Our extraction labs wash and separate pairs of liquids that don't mix, in batches of 250 mL. We need a 250 mL separatory funnel for this bench work.

1. It takes a 250 mL charge, with at least a quarter more room for shaking. The boundary between the liquids must be visible all the way down.
2. In the last 40 mm of level above the tap's axis, misjudging the boundary by 1 mm may cost no more than 0.3 mL.
3. The top accepts our NS 24/40 ware: 24 mm at the mouth, taper 1:10, 40 mm long.
4. It is shaken upside down, with solvent vapour up to 0.4 bar. The closure must stay tight without a hand on it, and must come free by hand if it sticks. Neither may take more than 1.2 N m.
5. The tap opens and shuts in one twist of the wrist, with 0.3 N m at most. Its state shows at arm's length. No grease may reach the sample. A weeping tap can be made tight again by hand.
6. With the tap fully open, 250 mL of water runs off by weight alone within a minute.
7. The outlet takes hose of 8 mm bore.
8. Surfaces that hold or carry the sample withstand water, ethanol, common organic solvents and acids, from 0 to 100 °C.
9. Tap and outlet come apart by hand for cleaning. Every piece survives the autoclave at 121 °C, taken apart.
10. It hangs in our open-sided support rings: 55 to 65 mm bore, with a 20 mm gap in the side.
11. It is at most 420 mm tall and 90 mm wide, and at most 300 g empty.
12. We need 3,000 a year.

The designer's answer:

**What the shaking and draining ask**

- Vapour: I design for 0.5 bar, a little above the brief. On a 24 mm stopper that is 0.05 N/mm² × 452 mm² = 23 N.
- Weight: 250 g of funnel and 250 mL of water make about 5 N.
- Chemistry: solvents and acids leave glass and fluoropolymers for the sample's path. Other plastics stay outside it.

**Where the boundary gets small**

A globe for 312 mL is 84 mm across inside. With its foot 27 mm above the tap's axis, where my cone starts, the surface at 40 mm is about 2,900 mm², so 1 mm costs 2.9 mL. A 40 mm stem under the globe would mend that figure, but the floor round the stem would be nearly flat and hold back drops of the lower layer. A long cone is both narrow and steep there. Mine has 24.8 degrees included and runs from a 9.4 mm throat to a belly of 72 mm inside. At 40 mm above the tap's axis it is 15 mm wide, so 1 mm costs 0.18 mL.

The room to the neck is 221 mL in the cone, 43 in the belly and 98 under the domed shoulder, or 362 mL. With 2 mm walls, the belly's hoop stress at 0.5 bar is 0.05 × 36 / 2 = 0.9 MPa, low against the 7 MPa usually allowed for borosilicate.

**Choices at the tap, the top and the outlet**

| Choice | Alternative | Why it loses |
|---|---|---|
| PTFE plug in a glass taper | Ground glass plug | Needs grease |
| | Needle valve | Several turns, and its state doesn't show |
| Ground stopper under a screw cap | Loose ground stopper | Only friction or a hand resists the 23 N |
| | Cap with a flat liner, no cone | Every shake wets the socket's bare ground face, which holds back drops |
| Screwed-in barb | Glass barb fused on | Can't come off for cleaning |

**A tap that runs dry and takes up its own wear**

The plug is 15.2 mm across at the flow bore, with a 1:5 taper in a 30 mm barrel. The nut squeezes a 10 × 3 O-ring by 0.5 mm, a third of a turn on M10 × 1.5. This ring is a spring and stays dry. It pushes a washer against the glass and draws the plug into its taper. A key makes the washer turn with the plug, so turning the handle doesn't drag the nut round.

The plug can move in by 1.5 mm, which takes up 0.3 mm of diameter. A 1:10 taper would need 3 mm for the same wear. The glass ports are 6 mm and the plug's bore is 4 mm, so the first 1 mm of movement covers nothing.

The handle lies parallel to the bore: along the funnel is open, across is shut. When shut, about 7 mm of arc seals between bore and port. Along the plug the seal is at least 9.5 mm, shortest where the keyway nicks the cone's small end.

Flow at the lowest head, 79 mm from tap to tip, with the outlet running full: 0.6 × √(2 × 9.81 × 0.079) = 0.75 m/s. Through 12.6 mm² that is 9.4 mL/s, so 250 mL takes about 27 s.

**A stopper that is held down, then jacked out**

The cone does the sealing. The cap's seat, at 35 degrees to the rim's plane, presses a 22 × 3.5 O-ring onto both the socket's rim and the stopper's sloping shoulder, squeezing it by 16%. At 1 N m the cap pushes with roughly 1,000 / (0.3 × 32) = 104 N. The share that reaches the stopper is tan² 35° = 0.49, about 50 N against the vapour's 23 N. Nothing on the stopper can land on the rim, so a worn cone still seats.

The cap goes on over the cone, so its hole is 24.5 mm. The stopper's 25 mm flange then overlaps it by only 0.25 mm a side: enough to keep the cap captive, too little to pull on. A split ring between cap and flange takes that load. On unscrewing, the cap rises 2.5 mm, the ring meets the flange, and the thread lifts the cone out with 11.5 mm (2.9 turns) still engaged.

**An outlet that seals on glass**

A 7 × 2 O-ring on the barb's nose wedges into a conical glass seat. The barb's collar lands on the outlet's rim and so fixes the squeeze at 0.4 mm, or 20%. The hose crests are 9.5 mm, 1.19 times the hose's bore.

**Pieces and how they are made**

| Piece | Material | Process | What it asks of the shape |
|---|---|---|---|
| Body | Borosilicate 3.3 | Bulb blown on the glass lathe; socket, barrel and outlet fused on; annealed; socket and barrel ground | Even walls, rounded junctions, coarse threads |
| Stopper | Borosilicate 3.3 | Tooled from tube, annealed, ground | Hollow, rounded beads |
| Plug, washer | PTFE | Turned, then milled | Taper in one chucking; both plug holes parallel |
| Hose barb | PTFE | Turned | Round thread, relief behind it |
| Handle | PP | Turned | Ends slimmer than the press seat |
| Cap, nut | PP | Injection moulded on unscrewing cores | 1 degree of draft, ribs or flutes along the pull |
| Loosening ring | PP | Injection moulded | Flat, with lead-ins at the gap |

PTFE can't be injection moulded, so its pieces come from rod. The handle is solid and 8 mm thick, which would mould with voids. I buy the three O-rings: FKM at the stopper and the nut, FEP-jacketed silicone at the outlet, where the sample touches it.

**Putting it together**

1. Press the handle into the plug, parallel to the bore.
2. Slide the plug in from the barrel's wide end; add washer, O-ring and nut.
3. Warm the jacketed O-ring, push it into the barb's groove, and screw the barb in to its collar.
4. Slide the cap over the stopper's cone, roll the O-ring up onto the shoulder, and screw this closure on.
5. Clip the loosening ring in above the cap. Test with water.

**Check against the brief**

| Need | Verdict |
|---|---|
| 1. Charge and room | Met: 362 mL, 45% spare, in clear glass |
| 2. Boundary | Met: 0.18 mL per mm at worst |
| 3. NS 24/40 | Met: socket 24 mm at the mouth, taper 1:10, ground over the full 40 mm |
| 4. Closure | Holding force worked out above; tightness, release and the torque of about 1 N m to be tested |
| 5. Tap | Quarter turn, a red 51 mm handle to show the state, no grease, 1.5 mm of take-up: met. Torque, estimated at 0.25 N m as set, to be tested; too high once warmed, until the preload spring is changed |
| 6. Draining | About 27 s; to be tested |
| 7. Hose | Met: 9.5 mm crests |
| 8. Sample and temperature | Glass, PTFE and FEP in the sample's path: met. The stopper's ring, where liquid creeps past the cone: not met for ketones and esters until it is changed to FFKM. Tightness over 0 to 100 °C to be tested, with the nut reset |
| 9. Cleaning | Comes apart by hand: met. Autoclaving to be tested |
| 10. Support rings | Met: the 13.4 mm throat passes the gap and the cone rests in the bore |
| 11. Size and mass | Met: 382 mm tall, within 41 mm of the axis all round, about 250 g |
| 12. 3,000 a year | Processes chosen for it; output not shown, cycle times and cost to be worked out |

Trade-offs I accept, save the two that I call open:

- PTFE grows far more than glass. The nut sits 56 mm from the taper's apex, so 80 °C of warming moves it about 56 × 0.00012 × 80 = 0.5 mm and doubles the O-ring's squeeze. The user resets the nut after large changes, and never autoclaves the plug in its barrel. Until the reset, the tap's torque doubles too, to about 0.5 N m against the 0.3 allowed. That stays open: the O-ring must give way to a softer spring with more travel.
- In the last 0.5 mm of take-up, the port's edge begins to cover the bore.
- Friction alone holds the tap's angle; it has no end stops.
- There is no vent. Gas leaves through the tap while the funnel is inverted, and the stopper comes out before draining.
- Ketones and esters swell the stopper's FKM ring. It meets only what creeps through the cone, and is dried after them. Both are common in extraction, so this is open as well: the ring must change to a perfluoroelastomer (FFKM).
- A drop stays round the barb's nose until the barb is unscrewed and rinsed.

design.py (build123d, millimetres) builds the pieces and their assembly, and ends with product, the parts list, where each made piece names the folder of its shop programs. Its other words: bodies: what moves as one, the first standing still; joins: how the copies of a body hold; joints: a tree, each at 0 in the pose drawn; holds_by: the pair that keeps a setting, or hand, or load; stops: copies that meet at the end of a range; followers: pushed along until they touch; order: each copy with the way it comes from, and how far; show: about six seconds of the product at work; stands: false if it is held, hung or bolted down; comes_out: pulls right out; yearly: how many are made in a year; spec: the ratings, loads, sizes and flows of such a product.

FILE: design.py
"""Pear-shaped separatory funnel, 250 mL, with PTFE stopcock, screw-locked stopper and removable hose barb."""
from math import cos, radians, sin, tan

from build123d import *


# Heights above the barb's tip
VALVE_Z = 79
WAIST_Z = 313
CAP_Z = 342
MOUTH_Z = 356

# Ground joint NS 24/40, taper 1:10
JOINT_D, JOINT_L, JOINT_TAPER = 24, 40, 1 / 10
SOCKET_WALL, SOCKET_L = 2.7, JOINT_L + 2  # ground on past the cone's foot
CAP_THREAD, CAP_PITCH, SOCKET_THREAD_L = 32, 4, 12  # round thread GL32, 31.7 in 32.3, both drawn at 32

# Bulb
WALL = 2
BULB_D, BULB_Z, BELLY_R = 76, 259, 90
CONE_ANGLE, SHOULDER_ANGLE = 12.4, 56
NECK_D, THROAT_D, THROAT_Z = 28.6, 13.4, 100

# Stopcock 15.2/30, taper 1:5
PLUG_D, PLUG_TAPER, BARREL_L, BARREL_WALL = 15.2, 1 / 5, 30, 2.7
FLOW_D = 4
PORT_D, PORT_END = 6, 9  # wider than the plug's bore, which moves along the taper as it beds in
BEAD_W, BEAD_H, SEAL_R = 5.5, 1.6, 1.2
LEAD_IN = 0.5  # at the socket, the outlet and both ends of the barrel
CONE_FROM, CONE_TO = -13.5, 16.5
PLUG_NECK_D, HEAD_D, HEAD_FROM, HEAD_TO = 13, 17.5, 20.5, 35.5
TAIL_END = -27
TAIL_D, TAIL_PITCH = 10, 1.5  # M10
KEYWAY_W, KEYWAY_DEPTH, KEYWAY_END = 3, 1.8, -12.5  # long enough for 1.5 of take-up
HANDLE_AT, HANDLE_L, HANDLE_HOLE = 28, 51, 8
HANDLE_END_D, HANDLE_WAIST_D, HANDLE_SEAT_L, HANDLE_KNOB_L = 7.6, 6, 20, 6
HANDLE_PRESS, HANDLE_KNURL_L = 0.1, 8  # a diamond knurl, drawn plain, keys the seat into the plug's head
WASHER_D, WASHER_T = 19.5, 2.5
WASHER_HOLE, KEY_W, KEY_H, KEY_ROOT_X, KEY_ROOT_R = 10.2, 2.8, 1.6, 4.8, 1
NUT_D, NUT_T, NUT_EDGE, NUT_FLUTES, FLUTE_D, FLUTE_DEPTH = 19, 6.5, 1, 8, 7, 0.7

# Outlet and hose barb for 8 mm hose
OUTLET_Z, OUTLET_D, OUTLET_TUBE_D, OUTLET_NECK_D = 33, 18.4, 13, 11
OUTLET_THREAD, OUTLET_PITCH = 14, 2.5  # round thread GL14, 13.8 in 14.2, both drawn at 14
OUTLET_RIDGES, RIDGE_H = 5, 0.7
OUTLET_TUBE_Z, OUTLET_NECK_Z = 58, 64
SEAT_ANGLE = 25
BARB_L, BARB_D, BARB_ROOT_D, BARB_PITCH, BARBS = 51.5, 9.5, 8.4, 4.2, 3
TIP_D, TIP_L = 7, 1.2  # lead-in for the hose
COLLAR_D, COLLAR_FROM, COLLAR_TO = 20, 25.5, OUTLET_Z  # the collar lands on the outlet's rim and so limits the O-ring's squeeze
KNURL_TEETH, KNURL_DEPTH = 54, 0.25
RELIEF_D, RELIEF_TO, BARB_THREAD_TO = 11.2, 37, 46
NOSE_D, BACKING_D, GROOVE_Z, GROOVE_W = 7.4, 10.4, 47.8, 2.8
NOSE_FUNNEL_D = 6  # leads the last drops into the bore

# O-rings: bore, cord, squeeze; drawn round, into what squeezes them
STOPPER_RING = (22, 3.5, 0.55)
PRELOAD_RING = (10, 3, 0.5)
OUTLET_RING = (7, 2, 0.4)

# Stopper, from the socket's mouth
STOPPER_SLOPE = 35  # of the cone's shoulder, from the axis
STOPPER_NECK_D, KNOB_D, KNOB_TOP = 20, 21, 26
FLANGE_D, FLANGE_FROM, FLANGE_TO = 25, 11.5, 15.2

# Cap and loosening ring
CAP_D, CAP_H, CAP_EDGE = 36.4, 20, 3.6
CAP_HOLE = JOINT_D + 0.5  # passes the cone but not the flange
CAP_SLOPE = 35  # of the seat that presses the O-ring on both the socket's rim and the cone's shoulder
BAND_D, BAND_H = 39.5, 2.5
CAP_RIBS, RIB_D, RIB_H, RIB_TOP = 12, 4, 1.1, 16
RING_D, RING_T = 30.5, 3
RING_HOLE, RING_GAP = STOPPER_NECK_D + 0.3, STOPPER_NECK_D - 1.6  # clips over the stopper's neck
DRAFT = 1

# Places that follow from the sizes
STOPPER_RING_R = (STOPPER_RING[0] + STOPPER_RING[1]) / 2
STOPPER_RING_H = (STOPPER_RING[1] - STOPPER_RING[2]) / 2
STOPPER_NECK_FROM = (JOINT_D - STOPPER_NECK_D) / 2 / tan(radians(STOPPER_SLOPE))
WASHER_X = -BARREL_L / 2 - WASHER_T
NUT_X = WASHER_X - PRELOAD_RING[1] + PRELOAD_RING[2]
BARB_CREST_TO = BARB_THREAD_TO - (OUTLET_THREAD - RELIEF_D) / 2
OUTLET_RING_Z = GROOVE_Z + OUTLET_RING[1] / 2
SEAT_R = OUTLET_TUBE_D / 2 - WALL
SEAT_Z = OUTLET_RING_Z + (OUTLET_RING[1] / 2 - OUTLET_RING[2]) / sin(radians(SEAT_ANGLE))
SEAT_FROM = SEAT_Z - (OUTLET_THREAD / 2 - SEAT_R) / tan(radians(SEAT_ANGLE))


def joint_r(z):
    """Radius of the ground joint, z above the socket's mouth."""
    return (JOINT_D + JOINT_TAPER * z) / 2


def plug_r(x):
    """Radius of the stopcock's taper, x from the flow bore."""
    return (PLUG_D + PLUG_TAPER * x) / 2


def cap_seat(r):
    """Height of the cap's conical seat over its rim, at radius r."""
    slope = radians(CAP_SLOPE)
    return MOUTH_Z - CAP_Z + STOPPER_RING_H + STOPPER_RING_H / cos(slope) - (r - STOPPER_RING_R) * tan(slope)


def turned(profile):
    """Solid of revolution about Z from points (r, z), or (r, z, corner radius)."""
    with BuildPart() as solid:
        with BuildSketch(Plane.XZ):
            with BuildLine():
                FilletPolyline([p[:2] for p in profile], radius=[p[2] if len(p) > 2 else 0 for p in profile], close=True)
            make_face()
        revolve(axis=Axis.Z)
    return solid.part


def to_axis(profile):
    """An open profile, closed along the axis."""
    return [(0, profile[0][1]), *profile, (0, profile[-1][1])]


def pear(inset, throat_r, neck_r):
    """The bulb from throat to neck: cone, belly and round shoulder, inset from the outside."""
    r, cone, shoulder = BULB_D / 2 - inset, radians(CONE_ANGLE), radians(SHOULDER_ANGLE)
    belly_z = BULB_Z - 1 - (BELLY_R - inset) * tan(cone / 2)
    shoulder_z = BULB_Z + r * tan(shoulder / 2)
    return [(throat_r, belly_z - (r - throat_r) / tan(cone), 20), (r, belly_z, BELLY_R - inset), (r, shoulder_z, r),
            (neck_r, shoulder_z + (r - neck_r) / tan(shoulder), 7 + inset)]


def body_outside():
    """From the outlet up to the socket's rim."""
    # The outlet's thread stands out through the wall as plain rings
    ridges = [(OUTLET_D / 2 - RIDGE_H * (k % 2), OUTLET_Z + 2 + k * OUTLET_PITCH / 2, 0.8) for k in range(2 * OUTLET_RIDGES - 1)]
    thread = MOUTH_Z - SOCKET_THREAD_L
    return [(SEAT_R, OUTLET_Z), (OUTLET_D / 2 - RIDGE_H, OUTLET_Z, 0.6), *ridges,
            (OUTLET_D / 2, SEAT_Z - 3.3, 1.5), (OUTLET_TUBE_D / 2, SEAT_Z, 2),
            (OUTLET_TUBE_D / 2, OUTLET_TUBE_Z, 10), (OUTLET_NECK_D / 2, OUTLET_NECK_Z, 10),
            (OUTLET_NECK_D / 2, VALVE_Z - 2), (THROAT_D / 2, VALVE_Z + 2),
            *pear(0, THROAT_D / 2, NECK_D / 2),
            (NECK_D / 2, WAIST_Z - 3.5, 4), (joint_r(WAIST_Z - MOUTH_Z) + SOCKET_WALL, WAIST_Z, 3),
            (joint_r(-SOCKET_THREAD_L) + SOCKET_WALL, thread - 1.5, 1.5), (CAP_THREAD / 2, thread, 1), (CAP_THREAD / 2, MOUTH_Z, 1),
            (joint_r(0) - 1, MOUTH_Z)]


def body_room(stock=0):
    """Outlet thread, O-ring seat, ports, bulb and the NS 24/40 socket."""
    return [(OUTLET_THREAD / 2 + 2 * LEAD_IN, OUTLET_Z - LEAD_IN), (OUTLET_THREAD / 2, OUTLET_Z + LEAD_IN), (OUTLET_THREAD / 2, SEAT_FROM, 1), (SEAT_R, SEAT_Z, 1),
            (SEAT_R, OUTLET_TUBE_Z, 10), (OUTLET_NECK_D / 2 - WALL, OUTLET_NECK_Z, 10),
            (OUTLET_NECK_D / 2 - WALL, VALVE_Z - PORT_END - 2, 1.5), (PORT_D / 2, VALVE_Z - PORT_END, 1.5),
            (PORT_D / 2, VALVE_Z + PORT_END, 10), (THROAT_D / 2 - WALL, THROAT_Z, 10),
            *pear(WALL, THROAT_D / 2 - WALL, NECK_D / 2 - WALL),
            (NECK_D / 2 - WALL, WAIST_Z - 4.5, 2), (joint_r(-SOCKET_L) - stock, MOUTH_Z - SOCKET_L, 2),
            (joint_r(-LEAD_IN) - stock, MOUTH_Z - LEAD_IN), (joint_r(0) + 2 * LEAD_IN, MOUTH_Z + LEAD_IN)]


def barrel_outside():
    """From the small end to the large one, with a bead at each."""
    end = BARREL_L / 2
    small, large = (plug_r(x) + BARREL_WALL for x in (BEAD_W - end, end - BEAD_W))
    return [(plug_r(-end) - 1, -end), (small + BEAD_H, -end, 2.4), (small + BEAD_H, BEAD_W - end - 1.2, 1.5), (small, BEAD_W - end, 1),
            (large, end - BEAD_W, 1), (large + BEAD_H + 0.6, end - BEAD_W + 1.6, 1.5), (large + BEAD_H + 0.6, end, 2.4), (plug_r(end) - 1, end)]


def barrel_room(stock=0):
    inside, outside = BARREL_L / 2 - LEAD_IN, BARREL_L / 2 + LEAD_IN
    return [(plug_r(-inside) + 2 * LEAD_IN, -outside), (plug_r(-inside) - stock, -inside),
            (plug_r(inside) - stock, inside), (plug_r(inside) + 2 * LEAD_IN, outside)]


def make_body():
    barrel = Location((0, 0, VALVE_Z), (0, 90, 0))
    with BuildPart() as body:
        add(turned(to_axis(body_outside())))
        add(barrel * turned(to_axis(barrel_outside())))
        fillet(body.edges(Select.NEW).filter_by(GeomType.BSPLINE), SEAL_R)  # where the necks are fused to the barrel
        add(turned(to_axis(body_room())), mode=Mode.SUBTRACT)
        add(barrel * turned(to_axis(barrel_room())), mode=Mode.SUBTRACT)
    return body.part


def stopper_outside(stock=0):
    """NS 24/40 cone, shoulder for the O-ring, neck, flange and domed knob."""
    neck, knob = STOPPER_NECK_D / 2, KNOB_D / 2
    return [(0, -JOINT_L), (joint_r(-JOINT_L) + stock, -JOINT_L, 1), (joint_r(0) + stock, -stock, 0.6), (neck, STOPPER_NECK_FROM, 2),
            (neck, FLANGE_FROM, 0.4), (FLANGE_D / 2, FLANGE_FROM, 0.8), (FLANGE_D / 2, FLANGE_TO - 0.8, 1.2), (knob, FLANGE_TO, 1),
            (knob, KNOB_TOP - 4.5, 3), (3, KNOB_TOP, 9), (0, KNOB_TOP)]


def stopper_room():
    bore = STOPPER_NECK_D / 2 - WALL
    return [(0, WALL - JOINT_L), (joint_r(-JOINT_L) - WALL, WALL - JOINT_L, 2), (joint_r(0) - WALL, -1, 3),
            (bore, STOPPER_NECK_FROM - 0.6, 3), (bore, KNOB_TOP - 5.4, 2), (2.4, KNOB_TOP - WALL, 7), (0, KNOB_TOP - WALL)]


def make_stopper():
    with BuildPart() as stopper:
        add(turned(stopper_outside()))
        add(turned(stopper_room()), mode=Mode.SUBTRACT)  # hollow and closed at its foot
    return stopper.part


def make_cap():
    lean, bore, hole = tan(radians(DRAFT)), CAP_THREAD / 2, CAP_HOLE / 2
    rib = turned([(0, 1), (RIB_D / 2, 1), (RIB_D / 2 - RIB_TOP * lean, RIB_TOP, 0.4), (0, RIB_TOP)])
    with BuildPart() as cap:
        add(turned(to_axis([(BAND_D / 2, 0), (BAND_D / 2 - BAND_H * lean, BAND_H, 0.5), (CAP_D / 2, BAND_H + 1, 0.8),
                            (CAP_D / 2 - CAP_H * lean, CAP_H, CAP_EDGE)])))
        with PolarLocations(CAP_D / 2 + RIB_H - RIB_D / 2, CAP_RIBS):
            add(rib)
        fillet(cap.edges(Select.NEW), 0.6)
        add(turned(to_axis([(bore + 0.6, 0), (bore, 0.6), (bore, cap_seat(bore), 1),
                            (hole + (CAP_H - cap_seat(hole)) * lean, cap_seat(hole), 0.8), (hole, CAP_H)])), mode=Mode.SUBTRACT)
    return cap.part


def make_loosening_ring():
    with BuildPart() as ring:
        with BuildSketch() as outline:
            Circle(RING_D / 2)
            Circle(RING_HOLE / 2, mode=Mode.SUBTRACT)
            Rectangle(RING_GAP, RING_D, align=(Align.CENTER, Align.MIN), mode=Mode.SUBTRACT)  # gap at the back
            fillet(outline.vertices().group_by(Axis.Y)[-1], 1.2)  # lead-ins
        extrude(amount=RING_T, taper=DRAFT)
        fillet(ring.faces().sort_by(Axis.Z)[-1].edges(), 0.5)
    return ring.part


def plug_profile():
    """From the tail to the head."""
    return [(TAIL_D / 2 - 1, TAIL_END), (TAIL_D / 2, TAIL_END + 1), (TAIL_D / 2, CONE_FROM), (plug_r(CONE_FROM) - 0.4, CONE_FROM),
            (plug_r(CONE_FROM + 0.4), CONE_FROM + 0.4), (plug_r(CONE_TO), CONE_TO, 0.5),
            (PLUG_NECK_D / 2, HEAD_FROM - 1.2, 1), (PLUG_NECK_D / 2, HEAD_FROM, 0.6), (HEAD_D / 2, HEAD_FROM + 0.8, 2), (HEAD_D / 2, HEAD_TO, 3)]


def make_plug():
    with BuildPart() as plug:
        add(turned(to_axis(plug_profile())))
        with BuildSketch(Plane.YZ):
            Circle(FLOW_D / 2)
            with Locations((0, HANDLE_AT)):
                Circle(HANDLE_HOLE / 2)
        extrude(amount=HEAD_D, both=True, mode=Mode.SUBTRACT)
        with BuildSketch(Plane.YZ.offset(TAIL_D / 2 - KEYWAY_DEPTH)):  # keyway for the washer
            with Locations((0, TAIL_END)):
                SlotOverall(2 * (KEYWAY_END - TAIL_END), KEYWAY_W, rotation=90)
        extrude(amount=TAIL_D, mode=Mode.SUBTRACT)
    return plug.part


def handle_half():
    """From the press seat to one end."""
    seat, end, tip = (HANDLE_HOLE + HANDLE_PRESS) / 2, HANDLE_END_D / 2, HANDLE_L / 2
    flare, groove = HANDLE_SEAT_L / 2, tip - HANDLE_KNOB_L
    return [(seat, flare, 1), (HANDLE_WAIST_D / 2, flare + 3, 3),
            (end, groove - 0.6, 0.3), (end - 0.5, groove, 0.3), (end, groove + 0.6, 0.3), (end, tip, 0.7)]


def make_handle():
    half = handle_half()
    with BuildPart() as handle:
        add(turned(to_axis([(r, -z, corner) for r, z, corner in half[::-1]] + half)))
    return handle.part


def washer_hole():
    with BuildSketch() as hole:
        Circle(WASHER_HOLE / 2)
        with Locations((WASHER_HOLE / 2, 0)):
            Rectangle(2 * KEY_H, KEY_W, mode=Mode.SUBTRACT)
        with Locations(*[(KEY_ROOT_X, side * (KEY_W / 2 + KEY_ROOT_R)) for side in (1, -1)]):
            Circle(KEY_ROOT_R)  # reliefs at the key's root
    return hole.sketch


def make_washer():
    with BuildPart() as washer:
        Cylinder(WASHER_D / 2, WASHER_T, align=(Align.CENTER, Align.CENTER, Align.MIN))
        extrude(washer_hole(), amount=WASHER_T, mode=Mode.SUBTRACT)
    return washer.part


def make_nut():
    lean = NUT_T * tan(radians(DRAFT))
    with BuildPart() as nut:
        add(turned([(TAIL_D / 2, 0.4), (TAIL_D / 2 + 0.4, 0), (NUT_D / 2 - NUT_EDGE, 0), (NUT_D / 2, NUT_EDGE),
                    (NUT_D / 2 - lean, NUT_T, NUT_EDGE), (TAIL_D / 2, NUT_T)]))
        with PolarLocations(NUT_D / 2 - FLUTE_DEPTH + FLUTE_D / 2, NUT_FLUTES, start_angle=180 / NUT_FLUTES):
            Cone(FLUTE_D / 2, FLUTE_D / 2 + lean, NUT_T, align=(Align.CENTER, Align.CENTER, Align.MIN), mode=Mode.SUBTRACT)
    return nut.part


def barb_hose_end():
    """From the tip to the collar's top."""
    root, crest = BARB_ROOT_D / 2, BARB_D / 2
    teeth = [p for k in range(BARBS) for p in ((root, k * BARB_PITCH), (crest, (k + 1) * BARB_PITCH - 0.8), (crest, (k + 1) * BARB_PITCH - 0.55))]
    return [(TIP_D / 2, 0), (root + 0.15, TIP_L), *teeth[1:], (root, BARBS * BARB_PITCH), (crest, (BARBS + 1) * BARB_PITCH - 0.8), (crest, COLLAR_FROM, 0.4),
            (COLLAR_D / 2 - 0.4, COLLAR_FROM), (COLLAR_D / 2, COLLAR_FROM + 0.4), (COLLAR_D / 2, COLLAR_TO - 0.4)]


def barb_screw_end():
    """From the collar's top to the nose."""
    relief, thread, groove = RELIEF_D / 2, OUTLET_THREAD / 2, OUTLET_RING[0] / 2
    return [(COLLAR_D / 2 - 0.4, COLLAR_TO), (relief, COLLAR_TO), (relief, RELIEF_TO), (thread, RELIEF_TO), (thread, BARB_CREST_TO),
            (relief, BARB_THREAD_TO), (BACKING_D / 2, GROOVE_Z), (groove, GROOVE_Z), (groove, GROOVE_Z + GROOVE_W),
            (NOSE_D / 2, GROOVE_Z + GROOVE_W), (NOSE_D / 2, BARB_L - 0.3), (NOSE_D / 2 - 0.3, BARB_L)]


def make_hose_barb():
    with BuildPart() as barb:
        add(turned(to_axis(barb_hose_end() + barb_screw_end())))
        with Locations((0, 0, BARB_L)):
            CounterSinkHole(FLOW_D / 2, NOSE_FUNNEL_D / 2, counter_sink_angle=90)
        with BuildSketch(Plane.XY.offset(COLLAR_FROM)):  # straight knurl
            with PolarLocations(COLLAR_D / 2, KNURL_TEETH):
                RegularPolygon(KNURL_DEPTH, 4)
        extrude(amount=COLLAR_TO - COLLAR_FROM, mode=Mode.SUBTRACT)
    return barb.part


def make_o_ring(bore, cord, _squeeze):
    with BuildPart() as ring:
        Torus((bore + cord) / 2, cord / 2)
    return ring.part


def on_valve(x, way=1):
    """A place on the stopcock's axis."""
    return Location((x, 0, VALVE_Z), (0, 90 * way, 0))


if __name__ == "__main__":
    assembly = Compound(children=[
        Location() * make_body(),  # Body-1
        on_valve(0) * make_plug(),  # Plug-1
        Location((HANDLE_AT, 0, VALVE_Z)) * make_handle(),  # Handle-1
        on_valve(WASHER_X) * make_washer(),  # Washer-1
        on_valve((WASHER_X + NUT_X) / 2) * make_o_ring(*PRELOAD_RING),  # Preload O-ring-1
        on_valve(NUT_X, -1) * make_nut(),  # Nut-1
        Location() * make_hose_barb(),  # Hose barb-1
        Location((0, 0, OUTLET_RING_Z)) * make_o_ring(*OUTLET_RING),  # Outlet O-ring-1
        Location((0, 0, MOUTH_Z)) * make_stopper(),  # Stopper-1
        Location((0, 0, MOUTH_Z + STOPPER_RING_H)) * make_o_ring(*STOPPER_RING),  # Stopper O-ring-1
        Location((0, 0, CAP_Z)) * make_cap(),  # Cap-1
        Location((0, 0, CAP_Z + CAP_H)) * make_loosening_ring(),  # Loosening ring-1
    ])

RED = "#b3141e plastic"
GLASS = "borosilicate glass 3.3"


def thread(male, d, pitch, start, end):
    return {"male": male, "d": d, "pitch": pitch, "from": [0, 0, start], "to": [0, 0, end]}


BODY_THREADS = [thread(True, CAP_THREAD, CAP_PITCH, MOUTH_Z - SOCKET_THREAD_L, MOUTH_Z), thread(False, OUTLET_THREAD, OUTLET_PITCH, OUTLET_Z, SEAT_FROM)]
CAP_THREADS = [thread(False, CAP_THREAD, CAP_PITCH, 0, cap_seat(CAP_THREAD / 2) - 0.5)]
NUT_THREADS = [thread(False, TAIL_D, TAIL_PITCH, 0, NUT_T)]

# The cap's free rise, and the degrees until each screw leaves its thread and the ring meets the flange
FLOAT = MOUTH_Z + FLANGE_FROM - (CAP_Z + CAP_H + RING_T)
CAP_TURN = 360 * (MOUTH_Z - CAP_Z) / CAP_PITCH
JACK_TURN = 360 * FLOAT / CAP_PITCH
BARB_TURN = 360 * (BARB_CREST_TO - OUTLET_Z - LEAD_IN) / OUTLET_PITCH
NUT_TURN = 360 * (NUT_X - TAIL_END) / TAIL_PITCH

AT_HANDLE = {"grip": "Handle-1", "at": [HANDLE_AT, 0, VALVE_Z + HANDLE_L / 2 - 3], "hold": "Body-1", "source": "worked",
             "by": [["Plug-1", "Body-1"], ["Washer-1", "Body-1"], "Preload O-ring-1"], "curve": [[0, 250], [90, 250]]}
AT_CAP = {"grip": "Cap-1", "at": [CAP_D / 2 + RIB_H, 0, CAP_Z + CAP_H / 2], "hold": "Body-1", "source": "worked",
          "by": [["Stopper O-ring-1", "Cap-1"], ["Cap-1", "Body-1"], ["Stopper-1", "Body-1"]]}

product = {
    "name": "Pear-shaped separatory funnel, 250 mL",
    "yearly": 3000,
    "pieces": {
        "Body": {"folder": "body", "material": GLASS, "finish": "clear", "threads": BODY_THREADS},
        "Stopper": {"folder": "stopper", "material": GLASS, "finish": "clear"},
        "Cap": {"folder": "cap", "material": "PP", "finish": "#8c0c14 plastic", "threads": CAP_THREADS},
        "Loosening ring": {"folder": "loosening_ring", "material": "PP", "finish": "black plastic"},
        "Plug": {"folder": "plug", "material": "PTFE", "finish": "white plastic", "threads": [thread(True, TAIL_D, TAIL_PITCH, TAIL_END, WASHER_X)]},
        "Handle": {"folder": "handle", "material": "PP", "finish": RED},
        "Washer": {"folder": "washer", "material": "PTFE", "finish": "white plastic"},
        "Nut": {"folder": "nut", "material": "PP", "finish": RED, "threads": NUT_THREADS},
        "Hose barb": {"folder": "hose_barb", "material": "PTFE", "finish": "white plastic",
                      "threads": [thread(True, OUTLET_THREAD, OUTLET_PITCH, RELIEF_TO, BARB_CREST_TO)]},
        "Stopper O-ring": {"bought": "ORING 22x3.5", "material": "rubber FKM", "finish": "black rubber"},
        "Preload O-ring": {"bought": "ORING 10x3", "material": "rubber FKM", "finish": "black rubber"},
        # Only the ring's FEP jacket meets the solvents; its orange core shows through
        "Outlet O-ring": {"bought": "ORING 7x2", "material": "FEP-jacketed silicone", "finish": "#c0502a rubber"},
    },
    "bodies": {
        "funnel": ["Body-1"],
        "plug": ["Plug-1", "Handle-1", "Washer-1", "Preload O-ring-1"],
        "nut": ["Nut-1"],
        "barb": ["Hose barb-1", "Outlet O-ring-1"],
        "stopper": ["Stopper-1", "Stopper O-ring-1"],
        "cap": ["Cap-1", "Loosening ring-1"],
    },
    "joins": [["Handle-1", "Plug-1", "press"], ["Loosening ring-1", "Cap-1", "rests"], ["Loosening ring-1", "Stopper-1", "snap"]],
    "joints": [
        {"name": "valve", "type": "hinge", "on": "funnel", "moves": "plug", "at": [0, 0, VALVE_Z], "axis": [1, 0, 0], "holds_by": ["Plug-1", "Body-1"]},
        {"name": "nut", "type": "screw", "on": "plug", "moves": "nut", "at": [NUT_X, 0, VALVE_Z], "axis": [-1, 0, 0], "pitch": TAIL_PITCH,
         "range": [0, NUT_TURN], "comes_out": True},
        {"name": "barb", "type": "screw", "on": "funnel", "moves": "barb", "at": [0, 0, OUTLET_Z], "axis": [0, 0, -1], "pitch": OUTLET_PITCH,
         "range": [0, BARB_TURN], "comes_out": True},
        # Off its thread, the cap lifts straight away and takes the stopper along
        {"name": "cap", "type": "screw", "on": "funnel", "moves": "cap", "at": [0, 0, MOUTH_Z], "axis": [0, 0, 1], "pitch": CAP_PITCH,
         "range": [0, CAP_TURN], "comes_out": True},
        # The stopper stays still in its socket until the loosening ring meets its flange
        {"name": "stopper", "type": "turn-slide", "on": "cap", "moves": "stopper", "at": [0, 0, MOUTH_Z], "axis": [0, 0, 1],
         "range": {"slide": [-FLOAT, 0]}},
    ],
    "stops": [{"joint": "barb", "at": 0, "between": ["Hose barb-1", "Body-1"]}],
    "followers": [{"joint": "stopper.slide", "between": ["Stopper-1", "Body-1"], "toward": -1}],
    "order": [
        {"put": ["Body-1"]},
        {"group": "key", "steps": [{"put": ["Plug-1"]}, {"put": ["Handle-1"], "from": [0, 0, 1], "travel": 40}]},
        {"put": ["@key"], "from": [1, 0, 0], "travel": 45},
        {"put": ["Washer-1"], "from": [-1, 0, 0], "travel": 15},
        {"put": ["Preload O-ring-1"], "from": [-1, 0, 0], "travel": 15},
        {"put": ["Nut-1"], "from": [-1, 0, 0], "travel": 10},
        {"group": "outlet", "steps": [{"put": ["Hose barb-1"]}, {"put": ["Outlet O-ring-1"], "from": [0, 0, 1], "travel": 6}]},
        {"put": ["@outlet"], "from": [0, 0, -1], "travel": 22},
        {"group": "closure", "steps": [{"put": ["Stopper-1"]}, {"put": ["Cap-1"], "from": [0, 0, -1], "travel": 50},
                                       {"put": ["Stopper O-ring-1"], "from": [0, 0, -1], "travel": 45}]},
        {"put": ["@closure"], "from": [0, 0, 1], "travel": 45},
        {"put": ["Loosening ring-1"], "from": [0, -1, 0], "travel": 32},
    ],
    "show": [{"move": {"valve": 90}, "seconds": 1}, {"move": {"cap": JACK_TURN, "stopper.turn": -JACK_TURN}, "seconds": 0.7},
             {"move": {"cap": CAP_TURN}, "seconds": 1.4}, {"move": {"valve": 0}, "seconds": 1.2},
             {"move": {"cap": JACK_TURN}, "seconds": 1.1}, {"move": {"cap": 0, "stopper.turn": 0}, "seconds": 0.6}],
    "stands": False,
    "spec": {
        "size": [BULB_D, BULB_D, MOUTH_Z + KNOB_TOP], "grams": 250,
        "loads": [{"in": "Body-1", "bar": 0.5}],
        "mates": [["Body-1", "NS 24/40 socket"], ["Stopper-1", "NS 24/40 cone"]],
        "wetted": ["Body-1", "Stopper-1", "Plug-1", "Hose barb-1", "Outlet O-ring-1"],
        # It is autoclaved in pieces, and never heated with valve and stopper both shut
        "meets": ["water", "ethanol", "solvents", "acids", "autoclave"], "range_c": [0, 110], "bar": 0.5,
        # The 0.5 bar is vapour behind the shut valve; draining is by weight alone, with the stopper out
        "flows": [{"of": "water", "bar": 0.5, "in": [0, 0, MOUTH_Z - JOINT_L - 5], "out": [0, 0, 1], "open": {"valve": 0}, "shut": {"valve": 90}, "bore": FLOW_D}],
        "acts": [
            {"act": "set the valve nut", "joint": "nut", "from": NUT_TURN, "to": 0, "grip": "Nut-1", "at": [NUT_X - NUT_T / 2, 0, VALVE_Z + NUT_D / 2], "hold": "Handle-1",
             "by": [["Preload O-ring-1", "Nut-1"], ["Nut-1", "Plug-1"]], "curve": [[NUT_TURN, 10], [120, 15], [60, 100], [0, 270]], "source": "worked"},
            {"act": "fitting nut", "joint": "barb", "from": BARB_TURN, "to": 0, "grip": "Hose barb-1", "at": [COLLAR_D / 2, 0, (COLLAR_FROM + COLLAR_TO) / 2], "hold": "Body-1",
             "by": [["Outlet O-ring-1", "Body-1"], ["Hose barb-1", "Body-1"]], "curve": [[BARB_TURN, 10], [140, 15], [70, 50], [10, 120], [0, 300]], "source": "worked"},
            # The other hand holds the hose, which is no part of the product
            {"act": "hose on barb", "mate": "hose of 8 mm bore", "grip": "Hose barb-1", "at": [COLLAR_D / 2, 0, (COLLAR_FROM + COLLAR_TO) / 2],
             "by": ["hose stretched over the crests"], "curve": [[0, 0], [4, 25], [8, 32], [16, 40]], "source": "usual values"},
            {"act": "shut the valve", "joint": "valve", "from": 0, "to": 90, **AT_HANDLE},
            {"act": "screw cap", "joint": "cap", "from": CAP_TURN, "to": 0, **AT_CAP, "curve": [[CAP_TURN, 15], [70, 25], [35, 370], [0, 1000]]},
            # Empty; 250 mL of water add 2.5 N
            {"act": "lift", "mate": "support ring", "grip": "Body-1", "at": [0, 0, MOUTH_Z - 25], "by": ["weight"], "curve": [[0, 0], [2, 2.5], [100, 2.5]], "source": "worked"},
            {"act": "open the valve to vent or drain", "joint": "valve", "from": 90, "to": 0, **AT_HANDLE},
            {"act": "unscrew the cap and jack the cone out", "joint": "cap", "from": 0, "to": CAP_TURN, **AT_CAP,
             "curve": [[0, 700], [35, 260], [70, 25], [JACK_TURN, 25], [JACK_TURN + 15, 450], [JACK_TURN + 40, 20], [CAP_TURN, 15]]},
            # The cone is loose by now, and hangs in the cap by its flange
            {"act": "take the closure straight out", "mate": "NS 24/40 cone", "grip": "Cap-1", "at": AT_CAP["at"], "hold": "Body-1",
             "by": ["weight"], "curve": [[0, 0.3], [JOINT_L - (MOUTH_Z - CAP_Z) + FLOAT, 0.3]], "source": "worked"},
        ],
    },
}
